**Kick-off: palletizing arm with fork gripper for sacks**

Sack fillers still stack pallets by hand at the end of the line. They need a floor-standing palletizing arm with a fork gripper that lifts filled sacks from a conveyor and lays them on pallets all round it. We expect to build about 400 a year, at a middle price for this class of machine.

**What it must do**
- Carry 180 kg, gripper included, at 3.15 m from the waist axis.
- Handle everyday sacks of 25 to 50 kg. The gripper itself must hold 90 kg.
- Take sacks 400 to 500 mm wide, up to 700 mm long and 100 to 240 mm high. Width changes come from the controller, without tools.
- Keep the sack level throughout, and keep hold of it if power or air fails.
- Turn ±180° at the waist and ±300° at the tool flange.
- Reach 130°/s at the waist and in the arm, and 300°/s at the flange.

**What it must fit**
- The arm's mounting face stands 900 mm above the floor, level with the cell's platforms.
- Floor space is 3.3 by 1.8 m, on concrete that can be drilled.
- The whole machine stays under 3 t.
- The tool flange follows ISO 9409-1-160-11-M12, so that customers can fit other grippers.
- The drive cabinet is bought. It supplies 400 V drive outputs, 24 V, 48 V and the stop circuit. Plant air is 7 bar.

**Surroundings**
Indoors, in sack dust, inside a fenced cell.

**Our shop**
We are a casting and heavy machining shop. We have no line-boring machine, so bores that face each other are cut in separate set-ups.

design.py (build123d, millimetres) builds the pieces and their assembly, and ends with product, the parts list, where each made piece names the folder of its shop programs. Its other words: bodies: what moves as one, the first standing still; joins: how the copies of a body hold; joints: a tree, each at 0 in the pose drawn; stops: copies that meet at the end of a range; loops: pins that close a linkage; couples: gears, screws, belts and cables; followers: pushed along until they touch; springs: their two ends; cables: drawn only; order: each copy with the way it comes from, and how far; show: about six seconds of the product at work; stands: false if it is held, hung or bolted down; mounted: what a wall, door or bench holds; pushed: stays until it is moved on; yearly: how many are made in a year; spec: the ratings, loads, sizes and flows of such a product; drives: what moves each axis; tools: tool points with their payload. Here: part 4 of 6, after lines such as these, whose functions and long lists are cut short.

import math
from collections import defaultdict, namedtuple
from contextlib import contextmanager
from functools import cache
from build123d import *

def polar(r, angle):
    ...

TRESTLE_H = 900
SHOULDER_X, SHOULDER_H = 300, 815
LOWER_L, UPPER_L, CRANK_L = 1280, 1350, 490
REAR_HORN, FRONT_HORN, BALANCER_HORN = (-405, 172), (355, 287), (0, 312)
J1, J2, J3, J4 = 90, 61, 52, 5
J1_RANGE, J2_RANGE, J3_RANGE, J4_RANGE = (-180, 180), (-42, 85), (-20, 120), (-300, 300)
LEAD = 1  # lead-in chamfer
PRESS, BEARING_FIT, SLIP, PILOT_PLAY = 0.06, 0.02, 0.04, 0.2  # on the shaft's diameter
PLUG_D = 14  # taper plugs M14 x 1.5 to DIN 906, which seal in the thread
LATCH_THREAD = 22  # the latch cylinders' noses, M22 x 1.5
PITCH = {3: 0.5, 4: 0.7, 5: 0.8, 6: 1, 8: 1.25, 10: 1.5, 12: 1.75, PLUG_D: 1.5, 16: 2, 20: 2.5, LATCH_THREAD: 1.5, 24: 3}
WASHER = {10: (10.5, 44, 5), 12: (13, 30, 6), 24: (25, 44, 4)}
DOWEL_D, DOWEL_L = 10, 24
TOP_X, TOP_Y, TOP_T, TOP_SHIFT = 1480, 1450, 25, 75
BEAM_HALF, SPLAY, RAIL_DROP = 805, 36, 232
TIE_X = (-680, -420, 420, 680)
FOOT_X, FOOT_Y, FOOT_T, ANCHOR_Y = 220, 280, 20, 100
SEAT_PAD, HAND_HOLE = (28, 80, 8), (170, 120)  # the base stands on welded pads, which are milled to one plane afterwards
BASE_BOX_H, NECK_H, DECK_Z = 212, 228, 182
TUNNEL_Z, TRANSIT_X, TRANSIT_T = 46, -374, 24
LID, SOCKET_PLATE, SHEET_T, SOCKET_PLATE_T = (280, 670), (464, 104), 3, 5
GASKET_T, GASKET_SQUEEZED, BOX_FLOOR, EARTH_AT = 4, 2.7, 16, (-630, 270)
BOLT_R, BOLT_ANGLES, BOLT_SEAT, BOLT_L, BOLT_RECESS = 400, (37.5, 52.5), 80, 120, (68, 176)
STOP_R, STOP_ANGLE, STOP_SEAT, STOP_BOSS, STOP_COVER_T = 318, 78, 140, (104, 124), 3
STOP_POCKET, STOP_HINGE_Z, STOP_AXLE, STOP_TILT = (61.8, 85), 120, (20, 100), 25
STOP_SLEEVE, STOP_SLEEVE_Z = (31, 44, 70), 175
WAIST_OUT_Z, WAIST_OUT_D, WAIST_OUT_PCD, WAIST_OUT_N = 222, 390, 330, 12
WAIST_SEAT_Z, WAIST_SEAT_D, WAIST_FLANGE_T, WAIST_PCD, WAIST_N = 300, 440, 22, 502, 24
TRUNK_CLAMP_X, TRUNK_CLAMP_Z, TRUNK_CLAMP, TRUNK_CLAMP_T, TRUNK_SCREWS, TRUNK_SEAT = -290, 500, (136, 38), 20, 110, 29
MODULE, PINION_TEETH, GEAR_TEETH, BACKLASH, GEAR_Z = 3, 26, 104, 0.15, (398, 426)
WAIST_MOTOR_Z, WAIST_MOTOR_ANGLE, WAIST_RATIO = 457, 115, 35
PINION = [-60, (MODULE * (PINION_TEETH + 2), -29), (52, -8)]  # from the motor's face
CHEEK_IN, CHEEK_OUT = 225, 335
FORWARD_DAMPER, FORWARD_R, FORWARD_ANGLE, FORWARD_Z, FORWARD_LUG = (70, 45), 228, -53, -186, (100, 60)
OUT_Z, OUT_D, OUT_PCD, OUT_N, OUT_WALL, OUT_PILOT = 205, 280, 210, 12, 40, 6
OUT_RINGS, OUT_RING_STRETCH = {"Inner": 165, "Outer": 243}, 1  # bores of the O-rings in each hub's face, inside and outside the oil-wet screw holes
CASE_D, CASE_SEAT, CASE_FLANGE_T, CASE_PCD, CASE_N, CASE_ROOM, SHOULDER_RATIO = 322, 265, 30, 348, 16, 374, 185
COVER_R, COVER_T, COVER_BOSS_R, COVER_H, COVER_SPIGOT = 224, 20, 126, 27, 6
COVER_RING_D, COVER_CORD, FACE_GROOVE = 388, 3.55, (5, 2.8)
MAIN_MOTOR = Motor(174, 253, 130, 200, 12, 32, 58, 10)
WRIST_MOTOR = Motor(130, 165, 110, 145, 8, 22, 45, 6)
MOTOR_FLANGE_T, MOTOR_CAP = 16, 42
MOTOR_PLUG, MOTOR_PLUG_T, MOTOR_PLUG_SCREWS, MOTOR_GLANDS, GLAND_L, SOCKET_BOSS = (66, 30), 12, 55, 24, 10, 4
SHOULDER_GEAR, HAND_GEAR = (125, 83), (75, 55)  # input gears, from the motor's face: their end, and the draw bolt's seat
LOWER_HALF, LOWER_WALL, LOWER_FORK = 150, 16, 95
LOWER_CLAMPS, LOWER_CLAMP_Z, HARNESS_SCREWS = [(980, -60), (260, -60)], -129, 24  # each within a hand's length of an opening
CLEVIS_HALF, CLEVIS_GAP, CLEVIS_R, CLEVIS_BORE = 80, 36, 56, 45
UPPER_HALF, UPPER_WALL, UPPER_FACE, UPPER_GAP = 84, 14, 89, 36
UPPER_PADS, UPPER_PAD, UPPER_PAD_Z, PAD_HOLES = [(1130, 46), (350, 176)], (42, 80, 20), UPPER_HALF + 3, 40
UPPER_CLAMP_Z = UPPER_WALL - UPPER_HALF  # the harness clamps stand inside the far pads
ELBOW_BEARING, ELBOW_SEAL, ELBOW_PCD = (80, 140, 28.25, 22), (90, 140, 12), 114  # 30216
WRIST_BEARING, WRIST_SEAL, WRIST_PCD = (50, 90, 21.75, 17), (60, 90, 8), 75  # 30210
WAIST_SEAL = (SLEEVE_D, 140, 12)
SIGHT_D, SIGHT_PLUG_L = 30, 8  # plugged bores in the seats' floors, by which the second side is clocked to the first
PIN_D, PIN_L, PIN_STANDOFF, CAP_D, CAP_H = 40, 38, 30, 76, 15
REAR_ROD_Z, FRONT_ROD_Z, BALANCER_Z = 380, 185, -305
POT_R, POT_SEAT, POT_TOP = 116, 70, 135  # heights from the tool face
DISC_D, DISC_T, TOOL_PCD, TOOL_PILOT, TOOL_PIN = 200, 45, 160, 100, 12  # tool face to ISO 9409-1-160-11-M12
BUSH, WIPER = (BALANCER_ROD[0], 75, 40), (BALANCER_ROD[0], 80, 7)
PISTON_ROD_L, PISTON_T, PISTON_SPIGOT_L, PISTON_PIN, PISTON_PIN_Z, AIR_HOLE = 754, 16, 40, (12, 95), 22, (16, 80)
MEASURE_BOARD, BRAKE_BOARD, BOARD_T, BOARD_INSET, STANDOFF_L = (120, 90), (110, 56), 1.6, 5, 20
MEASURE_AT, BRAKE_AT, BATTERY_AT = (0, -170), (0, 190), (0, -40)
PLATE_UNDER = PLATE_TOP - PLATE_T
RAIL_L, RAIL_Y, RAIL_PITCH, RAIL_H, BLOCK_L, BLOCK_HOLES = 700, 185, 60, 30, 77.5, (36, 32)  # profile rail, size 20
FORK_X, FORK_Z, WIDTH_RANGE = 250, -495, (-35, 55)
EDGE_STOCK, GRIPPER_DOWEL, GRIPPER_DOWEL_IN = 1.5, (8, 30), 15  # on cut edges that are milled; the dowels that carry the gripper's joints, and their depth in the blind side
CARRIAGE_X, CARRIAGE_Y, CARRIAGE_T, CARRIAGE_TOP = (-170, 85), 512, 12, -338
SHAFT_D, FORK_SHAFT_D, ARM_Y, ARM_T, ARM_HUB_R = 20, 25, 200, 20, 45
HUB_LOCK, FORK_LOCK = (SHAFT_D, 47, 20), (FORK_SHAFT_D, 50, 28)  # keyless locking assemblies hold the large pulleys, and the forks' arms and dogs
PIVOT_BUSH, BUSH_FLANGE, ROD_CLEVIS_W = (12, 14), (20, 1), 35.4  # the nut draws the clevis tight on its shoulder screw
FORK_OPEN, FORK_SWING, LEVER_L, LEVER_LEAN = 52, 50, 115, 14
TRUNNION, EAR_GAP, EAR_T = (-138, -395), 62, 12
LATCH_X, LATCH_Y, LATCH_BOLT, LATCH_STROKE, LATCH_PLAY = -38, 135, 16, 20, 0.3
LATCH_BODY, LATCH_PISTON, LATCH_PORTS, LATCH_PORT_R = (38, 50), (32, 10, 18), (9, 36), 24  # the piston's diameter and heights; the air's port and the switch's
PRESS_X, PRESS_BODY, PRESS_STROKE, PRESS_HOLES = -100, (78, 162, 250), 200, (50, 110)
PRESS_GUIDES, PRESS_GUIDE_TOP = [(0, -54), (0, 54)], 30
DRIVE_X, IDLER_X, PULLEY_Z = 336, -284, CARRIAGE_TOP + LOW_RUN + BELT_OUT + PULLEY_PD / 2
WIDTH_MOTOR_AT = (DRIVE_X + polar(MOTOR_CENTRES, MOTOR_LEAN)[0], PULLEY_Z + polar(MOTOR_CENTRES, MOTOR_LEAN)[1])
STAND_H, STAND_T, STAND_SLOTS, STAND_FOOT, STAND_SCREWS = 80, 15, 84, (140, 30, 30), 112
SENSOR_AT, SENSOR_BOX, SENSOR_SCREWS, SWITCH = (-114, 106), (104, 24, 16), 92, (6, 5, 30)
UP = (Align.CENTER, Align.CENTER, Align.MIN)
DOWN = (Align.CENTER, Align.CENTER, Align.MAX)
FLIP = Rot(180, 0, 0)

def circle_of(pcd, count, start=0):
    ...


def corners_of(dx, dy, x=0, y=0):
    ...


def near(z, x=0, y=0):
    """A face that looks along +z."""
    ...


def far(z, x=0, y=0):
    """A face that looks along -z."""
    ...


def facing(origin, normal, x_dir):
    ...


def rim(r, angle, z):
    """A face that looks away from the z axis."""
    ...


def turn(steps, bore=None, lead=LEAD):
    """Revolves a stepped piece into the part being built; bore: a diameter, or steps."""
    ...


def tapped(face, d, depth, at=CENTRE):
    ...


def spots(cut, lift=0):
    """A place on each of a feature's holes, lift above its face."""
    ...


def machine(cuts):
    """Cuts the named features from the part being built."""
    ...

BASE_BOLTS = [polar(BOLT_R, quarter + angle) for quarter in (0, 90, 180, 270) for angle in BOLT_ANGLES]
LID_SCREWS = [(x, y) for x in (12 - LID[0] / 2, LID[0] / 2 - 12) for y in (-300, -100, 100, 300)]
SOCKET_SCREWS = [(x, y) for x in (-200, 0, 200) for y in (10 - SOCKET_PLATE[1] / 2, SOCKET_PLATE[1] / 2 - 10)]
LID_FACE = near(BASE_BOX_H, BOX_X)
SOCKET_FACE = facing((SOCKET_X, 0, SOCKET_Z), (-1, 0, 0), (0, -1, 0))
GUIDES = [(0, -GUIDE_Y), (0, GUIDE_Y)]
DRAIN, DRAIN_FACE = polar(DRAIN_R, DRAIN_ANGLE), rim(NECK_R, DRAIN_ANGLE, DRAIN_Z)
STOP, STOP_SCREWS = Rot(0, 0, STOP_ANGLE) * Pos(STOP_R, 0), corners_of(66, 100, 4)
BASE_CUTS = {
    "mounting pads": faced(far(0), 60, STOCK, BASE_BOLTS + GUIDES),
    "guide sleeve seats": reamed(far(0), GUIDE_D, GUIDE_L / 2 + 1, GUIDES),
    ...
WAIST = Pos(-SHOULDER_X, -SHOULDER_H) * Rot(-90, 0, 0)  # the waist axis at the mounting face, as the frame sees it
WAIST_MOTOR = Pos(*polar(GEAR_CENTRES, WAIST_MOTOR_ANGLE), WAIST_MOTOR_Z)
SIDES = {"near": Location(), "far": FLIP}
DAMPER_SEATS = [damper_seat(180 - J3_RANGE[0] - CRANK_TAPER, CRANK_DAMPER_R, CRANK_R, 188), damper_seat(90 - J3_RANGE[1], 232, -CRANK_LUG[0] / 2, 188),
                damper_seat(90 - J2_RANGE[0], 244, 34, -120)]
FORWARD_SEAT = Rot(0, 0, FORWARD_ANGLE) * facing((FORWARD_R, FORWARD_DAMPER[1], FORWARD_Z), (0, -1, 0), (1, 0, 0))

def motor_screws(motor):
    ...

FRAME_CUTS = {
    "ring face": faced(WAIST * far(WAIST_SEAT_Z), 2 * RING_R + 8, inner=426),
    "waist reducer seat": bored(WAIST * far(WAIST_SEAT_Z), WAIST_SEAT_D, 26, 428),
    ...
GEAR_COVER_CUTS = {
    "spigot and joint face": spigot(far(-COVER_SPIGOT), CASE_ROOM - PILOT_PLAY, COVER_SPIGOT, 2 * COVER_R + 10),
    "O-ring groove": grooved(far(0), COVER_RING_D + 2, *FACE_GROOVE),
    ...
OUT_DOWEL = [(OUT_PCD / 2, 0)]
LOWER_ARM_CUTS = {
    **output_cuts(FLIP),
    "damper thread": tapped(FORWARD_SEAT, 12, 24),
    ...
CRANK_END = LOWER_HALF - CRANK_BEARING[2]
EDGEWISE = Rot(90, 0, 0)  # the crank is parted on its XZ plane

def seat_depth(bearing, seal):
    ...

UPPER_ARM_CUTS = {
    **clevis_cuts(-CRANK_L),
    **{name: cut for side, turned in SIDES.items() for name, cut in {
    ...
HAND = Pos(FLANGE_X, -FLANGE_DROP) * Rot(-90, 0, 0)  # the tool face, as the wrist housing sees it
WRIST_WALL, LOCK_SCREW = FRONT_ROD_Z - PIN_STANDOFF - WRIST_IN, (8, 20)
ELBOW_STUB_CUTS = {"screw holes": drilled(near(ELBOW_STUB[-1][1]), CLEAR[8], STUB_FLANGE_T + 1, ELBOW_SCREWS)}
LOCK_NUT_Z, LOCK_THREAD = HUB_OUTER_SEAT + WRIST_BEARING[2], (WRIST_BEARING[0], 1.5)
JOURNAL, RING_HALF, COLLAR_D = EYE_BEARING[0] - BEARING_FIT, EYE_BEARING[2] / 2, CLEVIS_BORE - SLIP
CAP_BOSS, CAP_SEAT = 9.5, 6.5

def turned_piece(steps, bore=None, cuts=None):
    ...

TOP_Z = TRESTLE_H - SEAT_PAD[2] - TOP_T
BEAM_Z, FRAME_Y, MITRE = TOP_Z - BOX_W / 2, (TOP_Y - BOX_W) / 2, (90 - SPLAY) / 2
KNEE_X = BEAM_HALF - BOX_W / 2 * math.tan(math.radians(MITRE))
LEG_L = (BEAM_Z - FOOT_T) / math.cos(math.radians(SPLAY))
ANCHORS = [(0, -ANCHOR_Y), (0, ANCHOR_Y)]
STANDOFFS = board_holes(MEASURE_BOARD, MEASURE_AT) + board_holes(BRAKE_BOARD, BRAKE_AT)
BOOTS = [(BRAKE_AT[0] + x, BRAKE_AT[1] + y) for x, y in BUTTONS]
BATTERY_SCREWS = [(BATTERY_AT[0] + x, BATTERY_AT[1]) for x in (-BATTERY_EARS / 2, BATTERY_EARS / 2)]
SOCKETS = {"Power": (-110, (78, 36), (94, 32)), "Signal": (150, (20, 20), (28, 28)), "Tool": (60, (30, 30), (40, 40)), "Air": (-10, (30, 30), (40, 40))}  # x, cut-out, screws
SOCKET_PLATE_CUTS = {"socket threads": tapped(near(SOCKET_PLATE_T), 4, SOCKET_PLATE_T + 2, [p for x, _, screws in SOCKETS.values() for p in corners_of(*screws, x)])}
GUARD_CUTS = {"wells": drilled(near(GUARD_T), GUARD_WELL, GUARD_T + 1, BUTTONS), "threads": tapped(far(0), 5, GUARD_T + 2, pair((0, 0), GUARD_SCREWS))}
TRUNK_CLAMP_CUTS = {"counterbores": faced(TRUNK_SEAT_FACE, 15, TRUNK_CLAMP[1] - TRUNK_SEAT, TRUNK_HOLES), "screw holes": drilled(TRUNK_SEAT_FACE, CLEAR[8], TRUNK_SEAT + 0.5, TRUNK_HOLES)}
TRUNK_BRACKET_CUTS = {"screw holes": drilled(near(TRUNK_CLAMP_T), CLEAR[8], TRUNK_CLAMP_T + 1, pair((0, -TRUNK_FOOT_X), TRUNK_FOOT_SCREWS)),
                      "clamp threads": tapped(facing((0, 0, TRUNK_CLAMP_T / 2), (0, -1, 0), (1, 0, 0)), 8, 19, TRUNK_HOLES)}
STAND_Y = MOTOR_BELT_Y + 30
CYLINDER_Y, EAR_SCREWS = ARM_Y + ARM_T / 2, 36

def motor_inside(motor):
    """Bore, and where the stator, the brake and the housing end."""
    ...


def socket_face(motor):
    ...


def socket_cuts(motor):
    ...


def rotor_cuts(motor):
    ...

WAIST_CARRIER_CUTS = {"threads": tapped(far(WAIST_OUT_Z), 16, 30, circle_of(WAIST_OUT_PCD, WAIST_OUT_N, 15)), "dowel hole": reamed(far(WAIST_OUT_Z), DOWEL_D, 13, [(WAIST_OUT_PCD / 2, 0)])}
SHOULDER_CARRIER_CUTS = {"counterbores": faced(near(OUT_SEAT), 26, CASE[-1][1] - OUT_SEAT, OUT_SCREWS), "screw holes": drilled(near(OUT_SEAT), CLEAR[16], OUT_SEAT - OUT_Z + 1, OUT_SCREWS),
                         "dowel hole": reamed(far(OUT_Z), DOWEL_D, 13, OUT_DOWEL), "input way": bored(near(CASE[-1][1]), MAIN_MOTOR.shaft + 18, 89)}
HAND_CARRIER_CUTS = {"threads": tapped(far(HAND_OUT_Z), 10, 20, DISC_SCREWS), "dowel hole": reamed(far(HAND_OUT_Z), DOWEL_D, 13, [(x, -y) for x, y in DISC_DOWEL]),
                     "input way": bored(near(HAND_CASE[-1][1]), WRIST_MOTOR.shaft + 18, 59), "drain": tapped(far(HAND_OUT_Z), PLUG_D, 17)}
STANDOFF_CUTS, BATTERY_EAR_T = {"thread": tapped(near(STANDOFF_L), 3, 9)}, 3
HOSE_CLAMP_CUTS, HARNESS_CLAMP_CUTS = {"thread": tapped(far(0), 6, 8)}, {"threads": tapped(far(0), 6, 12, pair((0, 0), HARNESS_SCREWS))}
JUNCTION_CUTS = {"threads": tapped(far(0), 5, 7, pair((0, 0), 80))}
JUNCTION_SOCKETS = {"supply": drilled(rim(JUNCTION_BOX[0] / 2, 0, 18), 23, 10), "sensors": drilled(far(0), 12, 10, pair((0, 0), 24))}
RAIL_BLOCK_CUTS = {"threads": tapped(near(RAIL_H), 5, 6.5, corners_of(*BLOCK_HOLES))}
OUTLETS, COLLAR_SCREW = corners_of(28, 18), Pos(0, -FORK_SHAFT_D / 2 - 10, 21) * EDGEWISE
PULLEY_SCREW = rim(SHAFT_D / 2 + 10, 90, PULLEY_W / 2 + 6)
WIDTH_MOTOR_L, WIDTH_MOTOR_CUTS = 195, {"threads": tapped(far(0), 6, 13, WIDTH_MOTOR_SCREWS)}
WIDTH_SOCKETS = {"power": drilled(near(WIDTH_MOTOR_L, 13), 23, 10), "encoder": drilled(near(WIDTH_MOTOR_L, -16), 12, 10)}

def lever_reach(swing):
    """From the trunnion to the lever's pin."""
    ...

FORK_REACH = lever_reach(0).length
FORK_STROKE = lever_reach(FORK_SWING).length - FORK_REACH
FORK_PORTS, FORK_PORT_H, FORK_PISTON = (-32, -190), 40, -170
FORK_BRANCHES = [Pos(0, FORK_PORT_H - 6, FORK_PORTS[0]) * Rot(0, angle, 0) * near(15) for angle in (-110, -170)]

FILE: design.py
def make_fork_cylinder():
    """Along z from its trunnions, which lie along y; the ports face +y."""
    with BuildPart() as cylinder:
        turn([-215, (28, -203), (57, -176), (53, -46), (57, 14), (32, 24)])
        Box(57, EAR_GAP - 2 * BUSH_FLANGE[1] - 0.4, 26)
        Cylinder((PIVOT_BUSH[0] - SLIP) / 2, EAR_GAP + 2 * EAR_T + 2, rotation=(90, 0, 0))
        with Locations(*FORK_BRANCHES):
            Cylinder(4, 12, align=DOWN)  # the opening port's fitting has a branch to each latch
        with Locations(*[Pos(0, 0, z) * Rot(-90, 0, 0) for z in FORK_PORTS]):
            Cylinder(7, FORK_PORT_H, align=UP)
        with Locations((0, 0, FORK_PISTON)):
            Cylinder(25, FORK_STROKE + 24, align=UP, mode=Mode.SUBTRACT)
            Cylinder(10.05, 300, align=UP, mode=Mode.SUBTRACT)
    return cylinder.part


def make_fork_piston():
    with BuildPart() as rod:
        turn([FORK_PISTON, (49.9, FORK_PISTON + 24), (20, FORK_REACH - 54), (22, FORK_REACH - 44)])
        with Locations((0, 0, FORK_REACH + 13)):
            Box(22, ROD_CLEVIS_W, 59, align=DOWN)
            Box(24, ARM_T + 0.4, 49, align=DOWN, mode=Mode.SUBTRACT)
        with Locations(Pos(0, 0, FORK_REACH) * Rot(90, 0, 0)):
            Cylinder(PIVOT_BUSH[0] / 2, 2 * ROD_CLEVIS_W, mode=Mode.SUBTRACT)
    return rod.part


def latch_port(z):
    return rim(LATCH_PORT_R, 180, z)


def make_latch_cylinder():
    """Stands on z = 0. A spring inside drives the bolt out, and the air that opens the fork draws it in."""
    (d, height), (bore, floor, top) = LATCH_BODY, LATCH_PISTON
    with BuildPart() as cylinder:
        turn([-CARRIAGE_T, (LATCH_THREAD, 0), (d, height)])
        with Locations((0, -d / 2, height), (0, d / 2, height)):
            Box(d, 2, 11, align=DOWN, mode=Mode.SUBTRACT)  # spanner flats
        with Locations(*map(latch_port, LATCH_PORTS)):
            Cylinder(4, 10, align=DOWN)
        with Locations((0, 0, floor)):
            Cylinder(bore / 2, top - floor + LATCH_STROKE, align=UP, mode=Mode.SUBTRACT)
            Cylinder(LATCH_BOLT / 2 + 0.05, height, align=DOWN, mode=Mode.SUBTRACT)
    return cylinder.part


def make_latch_bolt():
    bore, floor, top = LATCH_PISTON
    return turned_piece([-CARRIAGE_T, (LATCH_BOLT, floor + LATCH_STROKE), (bore - 0.1, top + LATCH_STROKE)])


PRESS_CUTS = {"threads": tapped(near(0), 8, 16, corners_of(*PRESS_HOLES))}
PRESS_FACE = -PRESS_BODY[2] - 22
PRESS_RAM_CUTS = {"threads": tapped(far(PRESS_FACE), 8, 16, corners_of(*PRESS_HOLES))}
PRESS_PORTS, PRESS_PISTON = [(-53, -18, -120), (-53, 18, -225)], (-37, -12)
PRESS_SWITCHES = [Pos(x, (PRESS_BODY[1] - SWITCH[1]) / 2, sum(PRESS_PISTON) / 2 - z) * turned for x, z, turned in ((-15, 0, FLIP), (15, PRESS_STROKE, Location()))]


def make_press_cylinder():
    """Hangs from z = 0."""
    with BuildPart() as cylinder:
        Box(*PRESS_BODY, align=DOWN)
        chamfer(cylinder.edges().filter_by(Axis.Z), 8)
        with Locations(*corners_of(30, PRESS_BODY[1])):
            Box(6, 10, PRESS_BODY[2], align=DOWN, mode=Mode.SUBTRACT)  # slots for the position switches
        with Locations(*PRESS_PORTS):
            Cylinder(7, 22, align=DOWN)
            with Locations((10, 0, -15)):
                Box(20, 12, 12)
        with Locations((0, 0, PRESS_PISTON[1])):
            Cylinder(31.5, PRESS_STROKE + PRESS_PISTON[1] - PRESS_PISTON[0], align=DOWN, mode=Mode.SUBTRACT)
        with Locations(*PRESS_GUIDES, (0, 0, PRESS_PISTON[1])):
            Cylinder(10.05, PRESS_BODY[2], align=DOWN, mode=Mode.SUBTRACT)
        machine(PRESS_CUTS)
    return cylinder.part


def make_press_ram():
    with BuildPart() as ram:
        turn([PRESS_FACE + 5, (20, PRESS_PISTON[0]), (62.9, PRESS_PISTON[1])])
        with Locations((0, 0, PRESS_FACE)):
            Box(PRESS_BODY[0] - 4, PRESS_BODY[1] - 6, 16, align=UP)
            with Locations(*PRESS_GUIDES):
                Cylinder(10, PRESS_GUIDE_TOP - PRESS_FACE, align=UP)
        machine(PRESS_RAM_CUTS)
    return ram.part


# ======== Parts lists
WHITE, BLUE, BLACK, BLACKENED, ANODISED = "#e6e6e4 paint", "#6f7fc0 paint", "black paint", "blackened steel", "aluminium"
IRON, MILD, C45, ALLOY, ALUMINIUM, STAINLESS = "ductile iron", "mild steel S235", "steel C45", "alloy steel 42CrMo4", "aluminium 6061-T6", "stainless steel 304"
MADE = {name: (material, finish) for material, finish, names in [
    (IRON, WHITE, "Base, Frame, Gear cover, Lower arm, Crank, Drive rod, Triangle"),
    ("aluminium A356", WHITE, "Upper arm, Wrist housing"),  # the foundry ages both to T6
    ("cast steel", WHITE, "Rod eye"),
    (ALLOY, WHITE, "Triangle shaft, Balancer shaft, Wrist shaft, Rod pin, Clevis pin, Stop pin"),
    (MILD, WHITE, "Rod cap, Hub cap, Rear tube, Front tube, Balancer tube, Balancer head, Balancer guide, Rod foot, Socket plate, Stop cover"),
    (C45, BLACKENED, "Clevis sleeve, Guide sleeve, Cable sleeve, Tool disc, Drive axle, Idler axle"),
    (MILD, BLACKENED, "Piston"),
    (MILD, "chrome", "Piston rod"),
    ("acetal (POM)", "white plastic", "Spring sleeve, Cable liner"),
    (ALLOY, "steel", "Waist pinion"),
    ("spring steel", BLACKENED, "Outer spring, Inner spring"),
    (MILD, BLUE, "Trestle beam, Trestle rail, Trestle leg, Trestle tie, Trestle top, Trestle pad, Trestle foot"),
    (MILD, BLACK, "Lid, Hose bracket, Spacer head"),
    (MILD, "#b9bcbf paint", "Spacer tube, Spacer foot"),
    ("foam", "black rubber", "Lid gasket, Socket gasket"),
    ("FR4", "green", "Measurement board, Brake board"),
    (ALUMINIUM, ANODISED, "Trunk clamp, Trunk bracket, Button guard, Top plate, Motor stand, Stand foot, Axle block, Saddle, Hanger, Carriage plate, Post, Trunnion ear, Low clamp, High clamp, Belt jaw, Swing arm, Lever arm, Bar block, Tine bar"),
    (STAINLESS, "stainless steel", "Hose mast, Tine, Elbow shim, Wrist shim"),
    ("aluminium 5052-H32", ANODISED, "Press pad"),
    ("hardened shaft steel", "steel", "Fork shaft"),
    ("wear steel 450 HB", BLACKENED, "Latch dog"),
] for name in names.split(", ")}


def xyz(place):
    return [round(c, 3) + 0.0 for c in place.position]


def heading(place, local=(0, 0, 1)):
    return [round(c, 6) + 0.0 for c in ((place * Pos(*local)).position - place.position).normalized()]


def thread(d, place, length, male=False, pitch=None):
    return {"male": male, "d": d, "pitch": pitch or PITCH[d], "from": xyz(place), "to": xyz(place * Pos(0, 0, -length))}


def stud(d, length):
    return [thread(d, Location(), length, male=True)]


def threads_of(cuts):
    return [thread(cut.d, place, cut.depth) for cut in cuts.values() if cut.kind == "tap" for place in spots(cut)]


def socket_threads(cuts):
    return [thread(cut.d, place, cut.depth, pitch=1) for cut in cuts.values() for place in spots(cut)]


def bought(name, grams, finish="steel", threads=(), material="steel", **more):
    return {"bought": name, "grams": grams, "finish": finish, "material": material, "threads": list(threads), **more}


def unit_ring(unit, grams):
    return bought(unit, grams, "black rubber", material="rubber NBR")


def motor_parts(size, name, motor, grams):
    shares = {"housing": (0.3, WHITE), "cap": (0.04, WHITE), "stator": (0.33, "copper"), "rotor": (0.19, "steel"), "brake": (0.11, BLACKENED), "resolver": (0.02, "steel"), "bearing": (0.005, "steel")}
    tapped_in = {"rotor": rotor_cuts(motor), "cap": socket_cuts(motor)}
    parts = {f"{size} motor {part}": bought(name, round(share * grams), finish, threads_of(tapped_in.get(part, {}))) for part, (share, finish) in shares.items()}
    return parts | {f"{size} motor O-ring": unit_ring(name, 1)}


def bearing_rings(use, name, grams):
    return {f"{use} {side} ring": bought(name, round(share * grams)) for side, share in (("outer", 0.45), ("inner", 0.55))}


WAIST_REDUCER = "hollow cycloidal reducer RV-320C class with main bearings, seal and centre gear, 35:1, 3200 N m"
SHOULDER_REDUCER = "cycloidal reducer RV-450E class with main bearings and seal, 185:1, 4400 N m"
HAND_REDUCER = "cycloidal reducer RV-100N class with main bearings for 2700 N m of tilt and seal, 81:1, 1000 N m"
FORK_CYLINDER = "stainless round air cylinder 50 x 95, 10 bar, with trunnions, rod clevis, push-in fittings and two position switches"
LATCH = f"locking air cylinder {LATCH_PISTON[0]} x {LATCH_STROKE}, 10 bar, extended by its spring, with a hardened bolt {LATCH_BOLT} for 10 kN across, nose M22 x 1.5 and a position switch"
PRESS_CYLINDER = f"guided air cylinder 63 x {PRESS_STROKE}, 10 bar, with two position switches"
MANIFOLD = "manifold with two bistable 5/2 solenoid valves 24 V 1 W, exhaust throttles, a pressure regulator on one valve, and a non-return valve with pressure switch at the inlet"
WIDTH_MOTOR = "planetary servo gearmotor 48 V 200 W, 50:1, 29 N m, with encoder and a brake that holds 80 N m"
PROFILE_RAIL = f"profile rail and carriages 20, {RAIL_L} long"
PILLOW_BLOCK = f"housed ball bearing with foot and locking collar, shaft {FORK_SHAFT_D}"
BOUGHT = {
    **motor_parts("Main", "AC servo motor 400 V 6 kW, 32 N m rated, 90 peak, up to 4500 rpm, with 24 V brake and resolver", MAIN_MOTOR, 26000),
    **motor_parts("Wrist", "AC servo motor 400 V 2.2 kW, 7 N m rated, 21 peak, up to 4500 rpm, with 24 V brake and resolver", WRIST_MOTOR, 6500),
    "Waist reducer case": bought(WAIST_REDUCER, 42000, WHITE),
    "Waist reducer carrier": bought(WAIST_REDUCER, 48000, threads=threads_of(WAIST_CARRIER_CUTS)),
    "Centre gear": bought(WAIST_REDUCER, 17000),
    "Waist case O-ring": unit_ring(WAIST_REDUCER, 17),
    "Waist face O-ring": unit_ring(WAIST_REDUCER, 7),
    "Waist drain O-ring": unit_ring(WAIST_REDUCER, 1),
    "Shoulder O-ring": unit_ring(SHOULDER_REDUCER, 12),
    "Hand O-ring": unit_ring(HAND_REDUCER, 3),
    "Shoulder reducer case": bought(SHOULDER_REDUCER, 26000),
    "Shoulder reducer carrier": bought(SHOULDER_REDUCER, 39000, threads=threads_of(SHOULDER_CARRIER_CUTS)),
    "Shoulder input gear": bought(SHOULDER_REDUCER, 1300),
    "Hand reducer case": bought(HAND_REDUCER, 5400, WHITE),
    "Hand reducer carrier": bought(HAND_REDUCER, 7150, threads=threads_of(HAND_CARRIER_CUTS)),
    "Hand input gear": bought(HAND_REDUCER, 450),
    **bearing_rings("Crank bearing", "sealed ball bearing 61852 C4, 260 x 320 x 28", 4800),
    **bearing_rings("Elbow bearing", "taper roller bearing 30216, 80 x 140 x 28.25", 1650),
    **bearing_rings("Pivot bearing", "taper roller bearing 30210, 50 x 90 x 21.75", 540),
    **bearing_rings("Eye bearing", "sealed spherical roller bearing 22207, 35 x 72 x 28", 520),
    "Axle bearing outer ring": {"bought": "BEARING 6004"},
    "Axle bearing inner ring": {"bought": "BEARING 6004"},
    **{f"{use} seal": bought("radial shaft seal {} x {} x {}, NBR".format(*size), grams, "black rubber", material="rubber NBR")
       for use, size, grams in (("Waist", WAIST_SEAL, 110), ("Elbow", ELBOW_SEAL, 130), ("Pivot", WRIST_SEAL, 40))},
    "Cover O-ring": {"bought": "ORING 384x3.55"},
    **{f"{name} hub O-ring": {"bought": f"ORING {bore}x{COVER_CORD}"} for name, bore in OUT_RINGS.items()},
    "Circlip": bought("bore circlip DIN 472 72 x 2.5, groove 75 x 2.65", 18, BLACKENED, material="spring steel", flexible=True),
    "Lock nut": bought("self-locking slotted nut KM10, M50 x 1.5", 140, threads=[thread(LOCK_THREAD[0], near(11), 11, pitch=LOCK_THREAD[1])]),
    "Balancer bush": bought("wrapped bush {} x {} x {}, PTFE lined".format(*BUSH), 180, "bronze"),
    "Wiper": bought("press-in rod wiper {} x {} x {}, NBR".format(*WIPER), 25, "black rubber", material="rubber NBR"),
    "Wear ring": bought("piston guide band 9.7 x 1.5, bronze-filled PTFE, cut to length", 24, "#6b4a2f plastic", material="PTFE", flexible=True),
    "Grease nipple": bought("lubricating nipple with cone head, thread M6", 3, "zinc steel", stud(6, 5.5)),
    "Breather": bought("sintered bronze breather M6", 5, "bronze", stud(6, 5.5), "bronze"),
    "Drain coupling": bought("self-sealing oil drain coupling M14 x 1.5 with cap", 60, BLACKENED, stud(PLUG_D, 10)),
    "Cup plug": bought(f"cup plug DIN 443 {SIGHT_D}", 12, "zinc steel"),
    "Screw cap": bought("plastic cover cap for a socket screw M8", 1, "#e6e6e4 plastic", material="PE"),
    "Pin washer": bought("heavy washer M12, 13 x 30 x 6", 27, WHITE),
    "Motor plug": bought("keyed motor plug with gasket and two glands, 4 poles 500 V 35 A and 10 poles for brake and resolver", 110, WHITE, material="aluminium"),
    "Tool dowel": {"bought": f"ISO2338 {TOOL_PIN}x{DOWEL_L}"},
    "Dowel": {"bought": f"ISO2338 {DOWEL_D}x{DOWEL_L}"},
    "Gripper dowel": {"bought": "ISO2338 {}x{}".format(*GRIPPER_DOWEL)},
    "Hub lock": bought("keyless shaft clamp with slit cones, {} x {} x {}, 8 screws M6, 270 N m".format(*HUB_LOCK), 240, BLACKENED),
    "Fork hub lock": bought("keyless shaft clamp with slit cones, {} x {} x {}, 6 screws M6, 570 N m".format(*FORK_LOCK), 300, BLACKENED),
    "Axle spacer": bought("spacer ring 20 x 26 x 3", 5),
    "Lever bush": bought("wrapped bush 12 x 14 x 20, PTFE lined", 6, "bronze", material="bronze"),
    "Ear bush": bought("wrapped flanged bush 12 x 14 x 12, PTFE lined", 5, "bronze", material="bronze"),
    "Sunk screw": {"bought": "ISO10642 M6x20", "finish": WHITE},
    "Horn screw": {"bought": "ISO10642 M12x40", "finish": WHITE},
    "Set screw": {"bought": "ISO4026 M6x10"},
    "Lock screw": {"bought": "ISO4026 M{}x{}".format(*LOCK_SCREW)},
    "Base bolt": bought(f"socket cap screw M24 x {BOLT_L}, class 8.8", 540, BLACKENED, stud(24, BOLT_L)),
    "Base washer": {"bought": "ISO7089 M24"},
    "Post washer": {"bought": "ISO7089 M12"},
    "Take-up washer": bought("heavy washer M8, 8.4 x 21 x 4", 9, "zinc steel"),
    "Pinion washer": bought("heavy washer M10, 10.5 x 44 x 5", 56, "zinc steel"),
    "Anchor": bought("wedge anchor M20 x 170 with nut and washer", 200, "zinc steel"),
    "Oil plug": bought("taper screw plug DIN906 M14x1.5, steel, hexagon socket 7", 9, WHITE, stud(PLUG_D, 10)),
    "Stop axle": bought("hardened pull dowel ISO 8735 {} m6 x {}, 60 HRC".format(*STOP_AXLE), 245, material="hardened steel"),
    "Stop sleeve": bought("polyurethane sleeve {} x {} x {}, 95 Shore A".format(*STOP_SLEEVE), 60, "#e6e6e4 plastic", material="polyurethane rubber"),

    "Piston pin": {"bought": "ISO2338 {}x{}".format(*PISTON_PIN)},
    "Button screw": {"bought": "ISO7380 M8x16"},
    "Shoulder screw": bought("hardened hexagon socket shoulder screw 12 x 35, M10", 56, BLACKENED, [thread(10, near(-35), 16, male=True)]),
    "Nut": {"bought": "ISO7040 M10"},
    "Cable transit": bought("split self-adhesive EPDM foam cable transit 200 x 80 x 24", 45, "black rubber", material="foam"),
    "Trunk insert": bought("slit NBR clamp insert for twelve cables, 86 x 56 x 20, 60 Shore A", 75, "black rubber", material="rubber NBR"),
    "Earth lug": bought("earth ring terminal M6 for 6 mm2, with toothed washer", 4, "tin", material="copper"),
    "Damper": bought("polyurethane buffer 50 x 30 M10, 95 Shore A", 110, "black rubber", stud(10, 15), "rubber"),
    "Forward damper": bought("polyurethane buffer {} x {} M12, 95 Shore A".format(*FORWARD_DAMPER), 300, "black rubber", stud(12, 20), "rubber"),
    "Buffer": bought("polyurethane buffer 35 x 40 M8", 60, "#a9a663 plastic", stud(8, 12), "rubber"),
    "Standoff": bought(f"blind self-clinching standoff M3 x {STANDOFF_L}", 2, "zinc steel", threads_of(STANDOFF_CUTS)),
    "Battery": bought("lithium primary battery pack 7.2 V 17 Ah, 70 x 64 x 36, with fuse and blocking diode", 210, "blue plastic", material="ABS"),
    "Battery box": bought("flanged plastic case 74 x 68 x 38 with gasket and gland", 40, "black plastic", material="ABS"),
    "Button boot": bought("silicone push button boot for a 12 mm hole", 2, "black rubber", material="silicone"),
    "Power socket": bought("keyed heavy-duty panel socket with gasket, 24 poles and earth, 500 V 35 A", 320, "grey paint", material="aluminium"),
    "Signal socket": bought("keyed circular panel socket with gasket, shell 19, 6 poles, 30 V 3 A", 40, "nickel", material="zinc"),
    "Tool socket": bought("keyed circular panel socket with gasket, shell 29, 19 poles, 63 V 8 A", 70, "nickel", material="zinc"),
    "Air coupling": bought("flanged air bulkhead coupling, 10 bar", 70, "brass", material="brass"),
    "Hose clamp": bought("conduit clamp 46 with hinged cap and M6 insert", 25, "black plastic", threads_of(HOSE_CLAMP_CUTS), "PA6"),
    "Harness clamp": bought("conduit clamp 46 with hinged cap and two M6 inserts", 35, "black plastic", threads_of(HARNESS_CLAMP_CUTS), "PA6"),
    "Conduit clamp": bought("two-part aluminium conduit clamp 46 with M8 stud", 40, ANODISED, stud(8, 12), "aluminium"),
    "Cable tie": bought("cable tie 7.6 x 200", 2, "black plastic", material="PA6", flexible=True),
    "Junction box": bought("fieldbus I/O box 24 V, 110 x 70 x 42, 16 inputs and 8 outputs, IP65", 260, "#c9ccce plastic", threads_of(JUNCTION_CUTS) + socket_threads(JUNCTION_SOCKETS), "PC"),
    "Sensor box": bought("sensor distribution box with six keyed M8 plugs, IP67", 90, "black plastic", material="PA6"),
    **{f"M{d} plug": bought(f"keyed round plug M{d}, {rating}", grams, "black plastic", [thread(d, Location(), 8, True, 1)], "brass")
       for d, rating, grams in ((12, "8 poles, 30 V 2 A", 20), (23, "9 poles, 160 V 20 A", 80))},
    "Valve block": bought(MANIFOLD, 420, "#34363a plastic", material="aluminium"),
    "Inlet valve": bought(MANIFOLD, 30, "#34363a plastic", material="aluminium"),
    "Rail": bought(PROFILE_RAIL, 1550),
    "Rail block": bought(PROFILE_RAIL, 300, threads=threads_of(RAIL_BLOCK_CUTS)),
    "Pillow block": bought(PILLOW_BLOCK, 715, "#9aa0a4 paint", material="cast iron"),
    "Pillow block ring": bought(PILLOW_BLOCK, 150, threads=[thread(6, COLLAR_SCREW * near(-3.5), 6.5)]),
    "Pulley": bought("timing pulley HTD 8M, 30 teeth, for a belt of 20, bore 47", 190, ANODISED, material="aluminium"),
    "Motor pulley": bought("timing pulley HTD 8M, 30 teeth, for a belt of 20, bore 20 with keyway", 310, ANODISED, [thread(6, PULLEY_SCREW, 10)], "aluminium"),
    "Clamp plate": bought("toothed clamp plate HTD 8M for a belt of 20, 7 teeth", 80, ANODISED, material="aluminium"),
    "Motor belt": bought("timing belt HTD 672-8M-20 with steel cords, 1900 N", 85, "black rubber", material="rubber", flexible=True),
    "Long belt": bought("timing belt HTD 1480-8M-20 with steel cords, 1900 N", 190, "black rubber", material="rubber", flexible=True),
    "Width motor": bought(WIDTH_MOTOR, 3700, BLACK, threads_of(WIDTH_MOTOR_CUTS) + socket_threads(WIDTH_SOCKETS)),
    "Width motor shaft": bought(WIDTH_MOTOR, 220),
    "Fork cylinder": bought(FORK_CYLINDER, 1200, "stainless steel", material=STAINLESS),
    "Fork piston": bought(FORK_CYLINDER, 520, "chrome"),
    "Latch cylinder": bought(LATCH, 230, "zinc steel", stud(LATCH_THREAD, CARRIAGE_T)),
    "Latch bolt": bought(LATCH, 110, material="hardened steel"),
    "Press cylinder": bought(PRESS_CYLINDER, 4300, ANODISED, threads_of(PRESS_CUTS), "aluminium"),
    "Press ram": bought(PRESS_CYLINDER, 2500, threads=threads_of(PRESS_RAM_CUTS)),
    "Fork switch": bought(FORK_CYLINDER, 3, "black plastic", material="PA6"),
    "Press switch": bought(PRESS_CYLINDER, 3, "black plastic", material="PA6"),
}


# ======== Where the links stand
AT_BASE = Pos(0, 0, TRESTLE_H) * Rot(0, 0, -J1)
AT_SHOULDER = Pos(SHOULDER_X, 0, TRESTLE_H + SHOULDER_H) * EDGEWISE
AT_WAIST = AT_SHOULDER * WAIST
AT_LOWER = AT_SHOULDER * Rot(0, 0, 90 - J2)
AT_CRANK = AT_SHOULDER * Rot(0, 0, 180 - J3)
AT_DRIVE_ROD = AT_SHOULDER * Pos(*polar(CRANK_L, 180 - J3)) * Rot(0, 0, 90 - J2)
AT_REAR_ROD = AT_SHOULDER * Pos(*REAR_HORN, REAR_ROD_Z) * Rot(0, 0, 90 - J2)
AT_ELBOW = AT_SHOULDER * Pos(*polar(LOWER_L, 90 - J2))
AT_UPPER = AT_ELBOW * Rot(0, 0, -J3)
AT_FRONT_ROD = AT_ELBOW * Pos(*FRONT_HORN, FRONT_ROD_Z) * Rot(0, 0, -J3)
AT_WRIST = AT_ELBOW * Pos(*polar(UPPER_L, -J3))
AT_HAND = AT_WRIST * HAND
AT_TOOL = AT_HAND * Rot(0, 0, J4)
LENGTHWISE, ABOUT_FACE = Rot(0, 90, 0), Rot(0, 0, 180)
BALANCER_LINE = Vector(BALANCER_HORN) - Vector(polar(LOWER_L, 90 - J2))
AT_BALANCER_EYE = AT_ELBOW * Rot(0, 0, math.degrees(math.atan2(BALANCER_LINE.Y, BALANCER_LINE.X))) * far(BALANCER_Z)
AT_BALANCER = AT_BALANCER_EYE * LENGTHWISE
AT_CHEEK = {"crank": AT_SHOULDER, "shoulder": AT_SHOULDER * Rot(0, 180, 0)}
AT_MOTOR = {"waist": AT_WAIST * WAIST_MOTOR * Rot(0, 0, 90), "flange": AT_HAND * near(POT_TOP) * Rot(0, 0, -90), **{axis: cheek * near(CHEEK_OUT + COVER_H) for axis, cheek in AT_CHEEK.items()}}
AT_LID = AT_BASE * LID_FACE * near(GASKET_SQUEEZED + SHEET_T)
AT_SOCKETS = AT_BASE * SOCKET_FACE * near(GASKET_SQUEEZED + SOCKET_PLATE_T)
AT_TRANSIT = AT_BASE * facing((TRANSIT_X, 0, TUNNEL_Z), (-1, 0, 0), (0, -1, 0))
AT_TRUNK_CLAMP = {"base": AT_BASE * facing((TRUNK_CLAMP_X, 0, TUNNEL_Z), (1, 0, 0), (0, 1, 0)), "frame": AT_WAIST * near(TRUNK_CLAMP_Z) * Rot(0, 0, 90)}
AT_TOP_PLATE = AT_TOOL * near(PLATE_UNDER)
AT_WIDTH_MOTOR = AT_TOOL * Pos(WIDTH_MOTOR_AT[0], STAND_Y + STAND_T, WIDTH_MOTOR_AT[1]) * Rot(-90, 0, 0)
AT_AXLE = {name: AT_TOOL * Pos(x, 0, PULLEY_Z) * EDGEWISE for name, x in (("drive axle", DRIVE_X), ("idler axle", IDLER_X))}
AT_CARRIAGE = {"right": AT_TOOL * Pos(FORK_X, 0), "left": AT_TOOL * ABOUT_FACE * Pos(FORK_X, 0)}
FORK = near(FORK_Z) * EDGEWISE * Rot(0, 0, FORK_OPEN)
FORK_CYLINDER_AT = Pos(TRUNNION[0], CYLINDER_Y, TRUNNION[1]) * Rot(0, math.degrees(math.atan2(lever_reach(0).X, lever_reach(0).Y)), 0)


# ======== Assembly: each call places copies and lists them as the next step
PLACES, BODIES, JOINS, STEPS = defaultdict(list), defaultdict(list), [], [[]]
JOINTS, LOOPS, COUPLES, DRIVES = [], [], [], []
ABOVE, BELOW = [0, 0, 1], [0, 0, -1]


def fit(name, body, place):
    PLACES[name].append(place)
    BODIES[body].append(f"{name}-{len(PLACES[name])}")
    return BODIES[body][-1]


def step(copies, way, travel, **how):
    STEPS[-1].append({"put": copies, **(how or ({"from": way, "travel": travel} if STEPS[-1] else {}))})


def join(kind, copy, *others):
    JOINS.extend([copy, other, kind] for other in others)


def put(name, body, place, travel=60, way=None, **joins):
    """One copy, which comes in along its own z unless a way is given."""
    copy = fit(name, body, place)
    step([copy], way or heading(place, (0, 0, travel)), abs(travel))
    for kind, others in joins.items():
        join(kind, copy, *others)
    return copy


def put_all(name, body, places, travel=60, way=None, via=()):
    """via: further moves outward, where the straight way is short."""
    copies, way = [fit(name, body, place) for place in places], way or heading(places[0], (0, 0, travel))
    step(copies, way, abs(travel), **({"path": [[c * travel for c in way], *via]} if via else {}))
    return copies


def put_unit(parts, place, travel, way=None):
    """The parts of a bought unit, each as (name, body) or (name, body, place)."""
    copies = [fit(name, body, own[0] if own else place) for name, body, *own in parts]
    step(copies, way or heading(place, (0, 0, travel)), abs(travel))
    return copies


def screws(d, length, body, places, painted=False, further=5):
    """Class 12.9, set with thread locker, which also seals the threads that run through a wall."""
    name = f"{'Painted screw' if painted else 'Screw'} M{d}x{length}"
    BOUGHT[name] = {"bought": f"ISO4762 M{d}x{length}", **({"finish": WHITE} if painted else {})}
    return put_all(name, body, places, length + further)


def on(place, cut, lift=0):
    return [place * spot for spot in spots(cut, lift)]


def over(place, points):
    return [place * Pos(*point) for point in points]


@contextmanager
def built_aside(name, way, travel):
    STEPS.append([])
    yield
    steps = STEPS.pop()
    STEPS[-1] += [{"group": name, "steps": steps}, {"put": [f"@{name}"], "from": way, "travel": travel}]


def joint(name, kind, parent, body, place, limits=None, now=0, **more):
    JOINTS.append({"name": name, "type": kind, "on": parent, "moves": body, "at": xyz(place), "axis": heading(place), **({"range": [end - now for end in limits]} if limits else {}), **more})


def loop(first, second, place):
    LOOPS.append({"between": [first, second], "at": xyz(place), "axis": heading(place)})


def drive(name, by, rated, peak, speed, brake=True):
    DRIVES.append({"joint": name, "by": by, "rated": rated, "peak": peak, "speed": speed, "brake": brake})


def bearing(use, housing, outer_body, inner_body, place, travel=70):
    """Presses a bearing into its housing, and gives its inner ring."""
    outer, inner = put_unit([(f"{use} bearing outer ring", outer_body), (f"{use} bearing inner ring", inner_body)], place, travel)
    join("press", outer, housing)
    return inner


def sealed_pivot(use, housing, outer_body, inner_body, face):
    size, seal = {"Elbow": (ELBOW_BEARING, ELBOW_SEAL), "Pivot": (WRIST_BEARING, WRIST_SEAL)}[use]
    inner = bearing(use, housing, outer_body, inner_body, face * near(-seat_depth(size, seal)))
    put(f"{use} seal", outer_body, face * near(-seal[2]), press=[housing])
    return inner


def eye_bearing(eye, eye_body, pin_body, place):
    inner = bearing("Eye", eye, eye_body, pin_body, place * near(-RING_HALF))
    put("Circlip", eye_body, place * near(RING_HALF + 0.05))
    return inner


def cap_eye(body, place, z=RING_HALF):
    put("Rod cap", body, place * near(z), 30)
    put("Screw cap", body, place * near(z + CAP_H), 10, press=screws(8, 25, body, [place * near(z + CAP_SEAT)]))


def servo(size, motor, body, axis, phase=0):
    """Gives the motor's stator and rotor."""
    place = AT_MOTOR[axis]
    parts = [(f"{size} motor stator", body), (f"{size} motor rotor", f"{axis} rotor", place * Rot(0, 0, phase))]
    parts += [(f"{size} motor {part}", body) for part in ("housing", "cap", "brake", "resolver", "O-ring")]
    parts += [(f"{size} motor bearing", body, place * near(z)) for z in (1, motor_inside(motor)[2] + 1)]
    joint(f"{axis} rotor", "hinge", body, f"{axis} rotor", place)
    return put_unit(parts, place, 90)[:2]


def geared_servo(size, motor, body, axis, name, seat):
    """Gives the motor's stator and rotor, and the input gear on its shaft."""
    place, rotor = AT_MOTOR[axis], f"{axis} rotor"
    with built_aside(f"{axis} motor", heading(place), 135):
        parts = servo(size, motor, body, axis)
        gear = put(name, rotor, place, -70, press=parts[1:])
        screws(10, seat - motor.reach + 20, rotor, [place * far(-seat)])
    screw_motor(motor, body, axis)
    return parts, gear


def screw_motor(motor, body, axis):
    screws(motor.screw, 30, body, over(AT_MOTOR[axis] * near(MOTOR_FLANGE_T), motor_screws(motor)), painted=True)
    put("Motor plug", body, AT_MOTOR[axis] * socket_face(motor), 20)
    screws(4, 20, body, on(AT_MOTOR[axis], socket_cuts(motor)["plug threads"], MOTOR_PLUG_T))


def weld_trestle():
    frames = [Pos(0, TOP_SHIFT + way * FRAME_Y) * EDGEWISE for way in (-1, 1)]
    knees = [Rot(0, turned, 0) * Pos(KNEE_X, BEAM_Z) * Rot(0, 0, SPLAY - 90) for turned in (0, 180)]
    beams, legs, feet = [], [], []
    for frame in frames:
        for knee in knees:
            x, y, _ = (frame * knee * Pos(LEG_L, 0)).position
            feet.append(put("Trestle foot", "base", Pos(x, y)))
            legs.append(put("Trestle leg", "base", frame * knee, 100, ABOVE, weld=feet[-1:]))
        put("Trestle rail", "base", frame * Pos(0, TRESTLE_H - RAIL_DROP), 150, weld=legs[-2:])
        beams.append(put("Trestle beam", "base", frame * Pos(0, BEAM_Z), 150, ABOVE, weld=legs[-2:]))
    ties = [put("Trestle tie", "base", Pos(x, TOP_SHIFT, BEAM_Z) * Rot(0, 0, 90), 150, weld=beams) for x in TIE_X]
    down_leg = (BEAM_Z - TRESTLE_H + RAIL_DROP) / math.cos(math.radians(SPLAY))
    for k, knee in enumerate(knees):
        place = Pos(0, TOP_SHIFT) * EDGEWISE * knee * Pos(down_leg, 0) * LENGTHWISE
        put("Trestle tie", "base", place, 150, heading(place, (0, 1, 0)), weld=legs[k::2])
    top = put("Trestle top", "base", near(TOP_Z), weld=beams + ties)
    for pad in put_all("Trestle pad", "base", over(AT_BASE * near(-SEAT_PAD[2]), BASE_BOLTS + GUIDES)):
        join("weld", pad, top)
    for place in over(AT_BASE, GUIDES):
        put("Guide sleeve", "base", place, press=[top])
    return feet + put_all("Anchor", "base", [place for foot in PLACES["Trestle foot"] for place in over(foot * near(FOOT_T), ANCHORS)], 150)


def clamp_trunk(body, fixed_jaw, screw_l):
    """The jaws close metal to metal, and squeeze the insert round each cable."""
    jaw = AT_TRUNK_CLAMP[body] * near(-TRUNK_CLAMP_T / 2)
    way = heading(jaw, (0, -1, 0))
    put(fixed_jaw, body, jaw, 100, way)
    if body == "frame":
        screws(8, 35, body, on(jaw, TRUNK_BRACKET_CUTS["screw holes"]))
    insert = put("Trunk insert", body, AT_TRUNK_CLAMP[body], 100, way)
    put("Trunk clamp", body, jaw * ABOUT_FACE, 100, way, clamp=[insert])
    screws(8, screw_l, body, on(jaw * ABOUT_FACE, TRUNK_CLAMP_CUTS["screw holes"]))


def build_waist():
    with built_aside("waist", ABOVE, 100):
        frame = put("Frame", "frame", AT_SHOULDER)
        _, carrier, gear, *_ = put_unit([("Waist reducer case", "frame"), ("Waist reducer carrier", "base", AT_BASE),
                                        ("Centre gear", "centre gear", AT_WAIST * Rot(0, 0, WAIST_MOTOR_ANGLE)), ("Waist case O-ring", "frame"),
                                        ("Waist face O-ring", "base", AT_BASE * near(WAIST_OUT_Z + 1.4)), ("Waist drain O-ring", "base", AT_BASE * near(WAIST_OUT_Z + 1.4, *DRAIN))], AT_WAIST, -200)
        screws(12, 45, "frame", on(AT_SHOULDER, FRAME_CUTS["waist reducer threads"], WAIST_FLANGE_T), painted=True)
        put("Dowel", "base", on(AT_BASE, BASE_CUTS["dowel hole"], -DOWEL_L / 2)[0], -30, press=[carrier])
        with built_aside("base and stop", BELOW, 200):
            base = put("Base", "base", AT_BASE)
            hinge = AT_BASE * STOP * near(STOP_HINGE_Z)
            put("Oil plug", "base", AT_BASE * DRAIN_FACE * near(-1), 20)
            put("Stop sleeve", "stop pin", hinge * near(STOP_SLEEVE_Z), 80, press=[put("Stop pin", "stop pin", hinge, 200)])
            put("Stop axle", "base", hinge * LENGTHWISE * near(-STOP_AXLE[1] / 2), 110, press=[base])
            put("Set screw", "base", AT_BASE * BASE_CUTS["stop axle lock thread"].face, 15)  # locks the axle in its seat
            put("Stop cover", "base", AT_BASE * STOP * near(STOP_SEAT), 240)
            screws(6, 12, "base", on(AT_BASE, BASE_CUTS["stop cover threads"], STOP_COVER_T))
        screws(16, 65, "base", on(AT_BASE, WAIST_CARRIER_CUTS["threads"], WAIST_OUT_Z - DECK_Z))
        put("Cable sleeve", "base", AT_BASE, -500, press=[base])
        put("Waist seal", "frame", AT_WAIST * near(WAIST_MOTOR_Z - WAIST_SEAL[2]), 40, press=[frame])
        put("Cable liner", "base", AT_BASE, 330, press=["Cable sleeve-1"])
        clamp_trunk("base", "Trunk clamp", 80)
        clamp_trunk("frame", "Trunk bracket", 45)
    for seat in on(AT_BASE, BASE_CUTS["bolt holes"]):
        outward = [[math.copysign(500, seat.position.X), min(0, -seat.position.Y), 0]]
        put_all("Base washer", "base", [seat], 30, via=outward)
        put_all("Base bolt", "base", [seat * near(WASHER[24][2])], 152, via=outward)
    phase = WAIST_MOTOR_ANGLE - 90 + 180 / PINION_TEETH
    with built_aside("waist motor", ABOVE, 120):
        motor = servo("Main", MAIN_MOTOR, "frame", "waist", phase)
        pinion = put("Waist pinion", "waist rotor", AT_MOTOR["waist"] * Rot(0, 0, phase), -70, press=motor[1:])
        put("Pinion washer", "waist rotor", AT_MOTOR["waist"] * far(PINION[0]))
        screws(10, 25, "waist rotor", [AT_MOTOR["waist"] * far(PINION[0] - WASHER[10][2])])
    screw_motor(MAIN_MOTOR, "frame", "waist")
    for hole in ("gallery drain", "oil filler"):
        put("Oil plug", "frame", AT_SHOULDER * FRAME_CUTS[hole].face, 20)
    for seat in DAMPER_SEATS:
        put("Damper", "frame", AT_SHOULDER * seat, 20)
    joint("waist", "hinge", "base", "frame", AT_WAIST, J1_RANGE, J1)
    joint("stop pin", "hinge", "base", "stop pin", hinge * LENGTHWISE, (-STOP_TILT, STOP_TILT), holds_by="load")  # only the frame's lug moves it
    joint("centre gear", "hinge", "frame", "centre gear", AT_WAIST * near(GEAR_Z[0]))
    COUPLES.append({"follows": "centre gear", "drive": "waist", "ratio": WAIST_RATIO, "between": [gear, carrier], "unit": True})
    COUPLES.append({"follows": "waist rotor", "drive": "centre gear", "ratio": -GEAR_TEETH / PINION_TEETH, "between": [pinion, gear]})
    drive("waist", motor, 3200, 8000, 130)


def close_base():
    put("Socket gasket", "base", AT_BASE * SOCKET_FACE)
    put("Socket plate", "base", AT_SOCKETS * near(-SOCKET_PLATE_T))
    screws(6, 16, "base", over(AT_SOCKETS, SOCKET_SCREWS))
    for use, (x, _, holes) in SOCKETS.items():
        put("Air coupling" if use == "Air" else f"{use} socket", "base", AT_SOCKETS * Pos(x, 0))
        screws(4, 10, "base", over(AT_SOCKETS * near(5), corners_of(*holes, x)))
    transit = put_all("Cable transit", "base", [AT_TRANSIT], 80, via=[[0, 0, 250]])
    join("glue", *transit, "Base-1")
    earth = on(AT_BASE, BASE_CUTS["earth thread"])[0]
    put("Earth lug", "base", earth, 220)
    screws(6, 8, "base", [earth * near(2)])
    put("Lid gasket", "base", AT_BASE * LID_FACE)
    with built_aside("lid", ABOVE, 60):
        lid = put("Lid", "base", AT_LID * near(-SHEET_T))
        for copy in put_all("Standoff", "base", [place * FLIP for place in over(AT_LID, STANDOFFS + BATTERY_SCREWS)], -30) + put_all("Button boot", "base", over(AT_LID, BOOTS), 20):
            join("press", copy, lid)  # the standoffs clinch into the sheet, and the boots catch under it
        put("Button guard", "base", AT_LID * Pos(*BRAKE_AT), 20)
        screws(5, 12, "base", on(AT_LID * Pos(*BRAKE_AT), GUARD_CUTS["threads"], SHEET_T))
        for name, at in (("Measurement board", MEASURE_AT), ("Brake board", BRAKE_AT)):
            put(name, "base", AT_LID * near(-STANDOFF_L - BOARD_T, *at), -30)
        screws(3, 8, "base", [AT_LID * far(-STANDOFF_L - BOARD_T, *at) for at in STANDOFFS])
        for name in ("Battery", "Battery box"):
            put(name, "base", AT_LID * near(-SHEET_T, *BATTERY_AT), -40)
        screws(3, 8, "base", [AT_LID * far(-STANDOFF_L - BATTERY_EAR_T, *at) for at in BATTERY_SCREWS])
    screws(6, 16, "base", over(AT_LID, LID_SCREWS))


def moves_of(place, *moves):
    return [xyz(Pos((place * Pos(*move)).position - place.position)) for move in moves]


def harness_clamp(body, link, seat, *moves):
    """moves: the way out of the hollow link, as the link sees it."""
    copy = fit("Harness clamp", body, link * Pos(*seat))
    step([copy], None, 0, path=moves_of(link, *moves))


def build_shoulder():
    with built_aside("lower arm and crank", heading(AT_SHOULDER, (1, 1, 0)), 700):
        arm = put("Lower arm", "lower arm", AT_LOWER)
        for at, way_out in zip(LOWER_CLAMPS, ((450, 50, 0), (-500, 0, 0))):  # by the elbow's fork, and by the arch between the hubs
            harness_clamp("lower arm", AT_LOWER, (*at, LOWER_CLAMP_Z), (0, 0, 100), way_out)
        screws(6, 25, "lower arm", on(AT_LOWER, LOWER_ARM_CUTS["clamp screw holes"]))
        put("Forward damper", "lower arm", AT_LOWER * FORWARD_SEAT, 25)
        put("Crank", "crank", AT_CRANK, 330, press=[bearing("Crank", arm, "lower arm", "crank", AT_LOWER * near(CRANK_END))])
    joint("shoulder", "hinge", "frame", "lower arm", AT_SHOULDER * FLIP, J2_RANGE, J2, after={"crank": sum(J2_RANGE) / 2 - J3})
    joint("crank", "hinge", "frame", "crank", AT_SHOULDER * FLIP, J3_RANGE, J3, after={"shoulder": sum(J3_RANGE) / 2 - J2})
    for axis, body, hub, sense in (("shoulder", "lower arm", AT_LOWER * FLIP, 1), ("crank", "crank", AT_CRANK, -1)):
        cheek, cover, link = AT_CHEEK[axis], AT_CHEEK[axis] * near(CHEEK_OUT), f"{body.capitalize()}-1"
        put("Dowel", body, hub * near(OUT_Z - DOWEL_L / 2, *OUT_DOWEL[0]), 160, press=[link])
        for name in OUT_RINGS:
            put(f"{name} hub O-ring", body, hub * near(OUT_Z - FACE_GROOVE[1] / 2), 160, press=[link])  # stretched onto the inner wall of its groove
        _, carrier, _ = put_unit([("Shoulder reducer case", "frame"), ("Shoulder reducer carrier", body, hub), ("Shoulder O-ring", "frame")], cheek, 170)
        screws(12, 55, "frame", over(cheek * near(CASE_SEAT + CASE_FLANGE_T), circle_of(CASE_PCD, CASE_N)))
        screws(16, 130, body, on(hub, SHOULDER_CARRIER_CUTS["screw holes"]))
        with built_aside(f"{axis} cover", heading(cover), 50):
            lid = put("Gear cover", "frame", cover)
            put("Cover O-ring", "frame", cover * near(GEAR_COVER_CUTS["O-ring groove"].depth / 2), -20, press=[lid])  # stretched onto the inner wall of its groove
            for name, place in zip(("Drain coupling", "Oil plug"), on(cover, GEAR_COVER_CUTS["plug threads"])):
                put(name, "frame", place, 20)
        screws(10, 30, "frame", on(cover, GEAR_COVER_CUTS["screw holes"]), painted=True)
        motor, gear = geared_servo("Main", MAIN_MOTOR, "frame", axis, "Shoulder input gear", SHOULDER_GEAR[1])
        COUPLES.append({"follows": f"{axis} rotor", "drive": axis, "ratio": sense * SHOULDER_RATIO, "between": [gear, carrier], "unit": True})
        drive(axis, motor, 4400, 11000, 130)  # at full reach and load the crank holds 3300 N m, the shoulder 6750 less 3100 of the balancer


def build_elbow():
    """Gives the inner rings of the wrist's bearings."""
    with built_aside("upper arm", heading(AT_LOWER, (1, 0, 0)), 300):
        arm = put("Upper arm", "upper arm", AT_UPPER)
        for at, way_out in zip(UPPER_PADS, ([(320, -30, 0)], [(110, -5, 0), (0, 0, 150)])):  # by the wrist's fork, and by the slot beside it
            harness_clamp("upper arm", AT_UPPER, (*at, UPPER_CLAMP_Z), (0, 0, 39), *way_out)
        screws(6, 25, "upper arm", on(AT_UPPER, UPPER_ARM_CUTS["clamp screw holes"]))
        for side in SIDES:
            for pivot in ("elbow", "wrist"):
                put("Cup plug", "upper arm", AT_UPPER * UPPER_ARM_CUTS[f"{side} {pivot} sight bore"].face * near(-LEAD), press=[arm])
        elbow_rings = [sealed_pivot("Elbow", arm, "upper arm", "lower arm", AT_UPPER * turned * near(UPPER_FACE)) for turned in SIDES.values()]
        wrist_rings = [sealed_pivot("Pivot", arm, "upper arm", "wrist", AT_UPPER * turned * near(UPPER_FACE, UPPER_L)) for turned in SIDES.values()]
    for name, turned, inner in zip(("Triangle shaft", "Balancer shaft"), SIDES.values(), elbow_rings):
        place = AT_LOWER * Pos(LOWER_L, 0) * turned
        put("Elbow shim", "lower arm", place * near(LOWER_HALF))
        put(name, "lower arm", place, 120, press=[inner])
        screws(8, 25, "lower arm", on(place, ELBOW_STUB_CUTS["screw holes"]))
    ends = {"crank": AT_DRIVE_ROD, "upper arm": AT_DRIVE_ROD * Pos(LOWER_L, 0)}
    with built_aside("drive rod", heading(AT_CRANK, (1, 0, 0)), 200):
        rod = put("Drive rod", "drive rod", AT_DRIVE_ROD)
        for body, place in ends.items():
            eye_bearing(rod, "drive rod", body, place)
    for body, place in ends.items():
        put("Clevis pin", body, place, -160)
        put("Clevis sleeve", body, place, 75)
        cap_eye(body, place, CLEVIS_HALF - CAP_BOSS)
    joint("elbow", "hinge", "lower arm", "upper arm", AT_ELBOW)
    joint("drive rod", "hinge", "crank", "drive rod", AT_DRIVE_ROD)
    loop("drive rod", "upper arm", ends["upper arm"])
    return wrist_rings
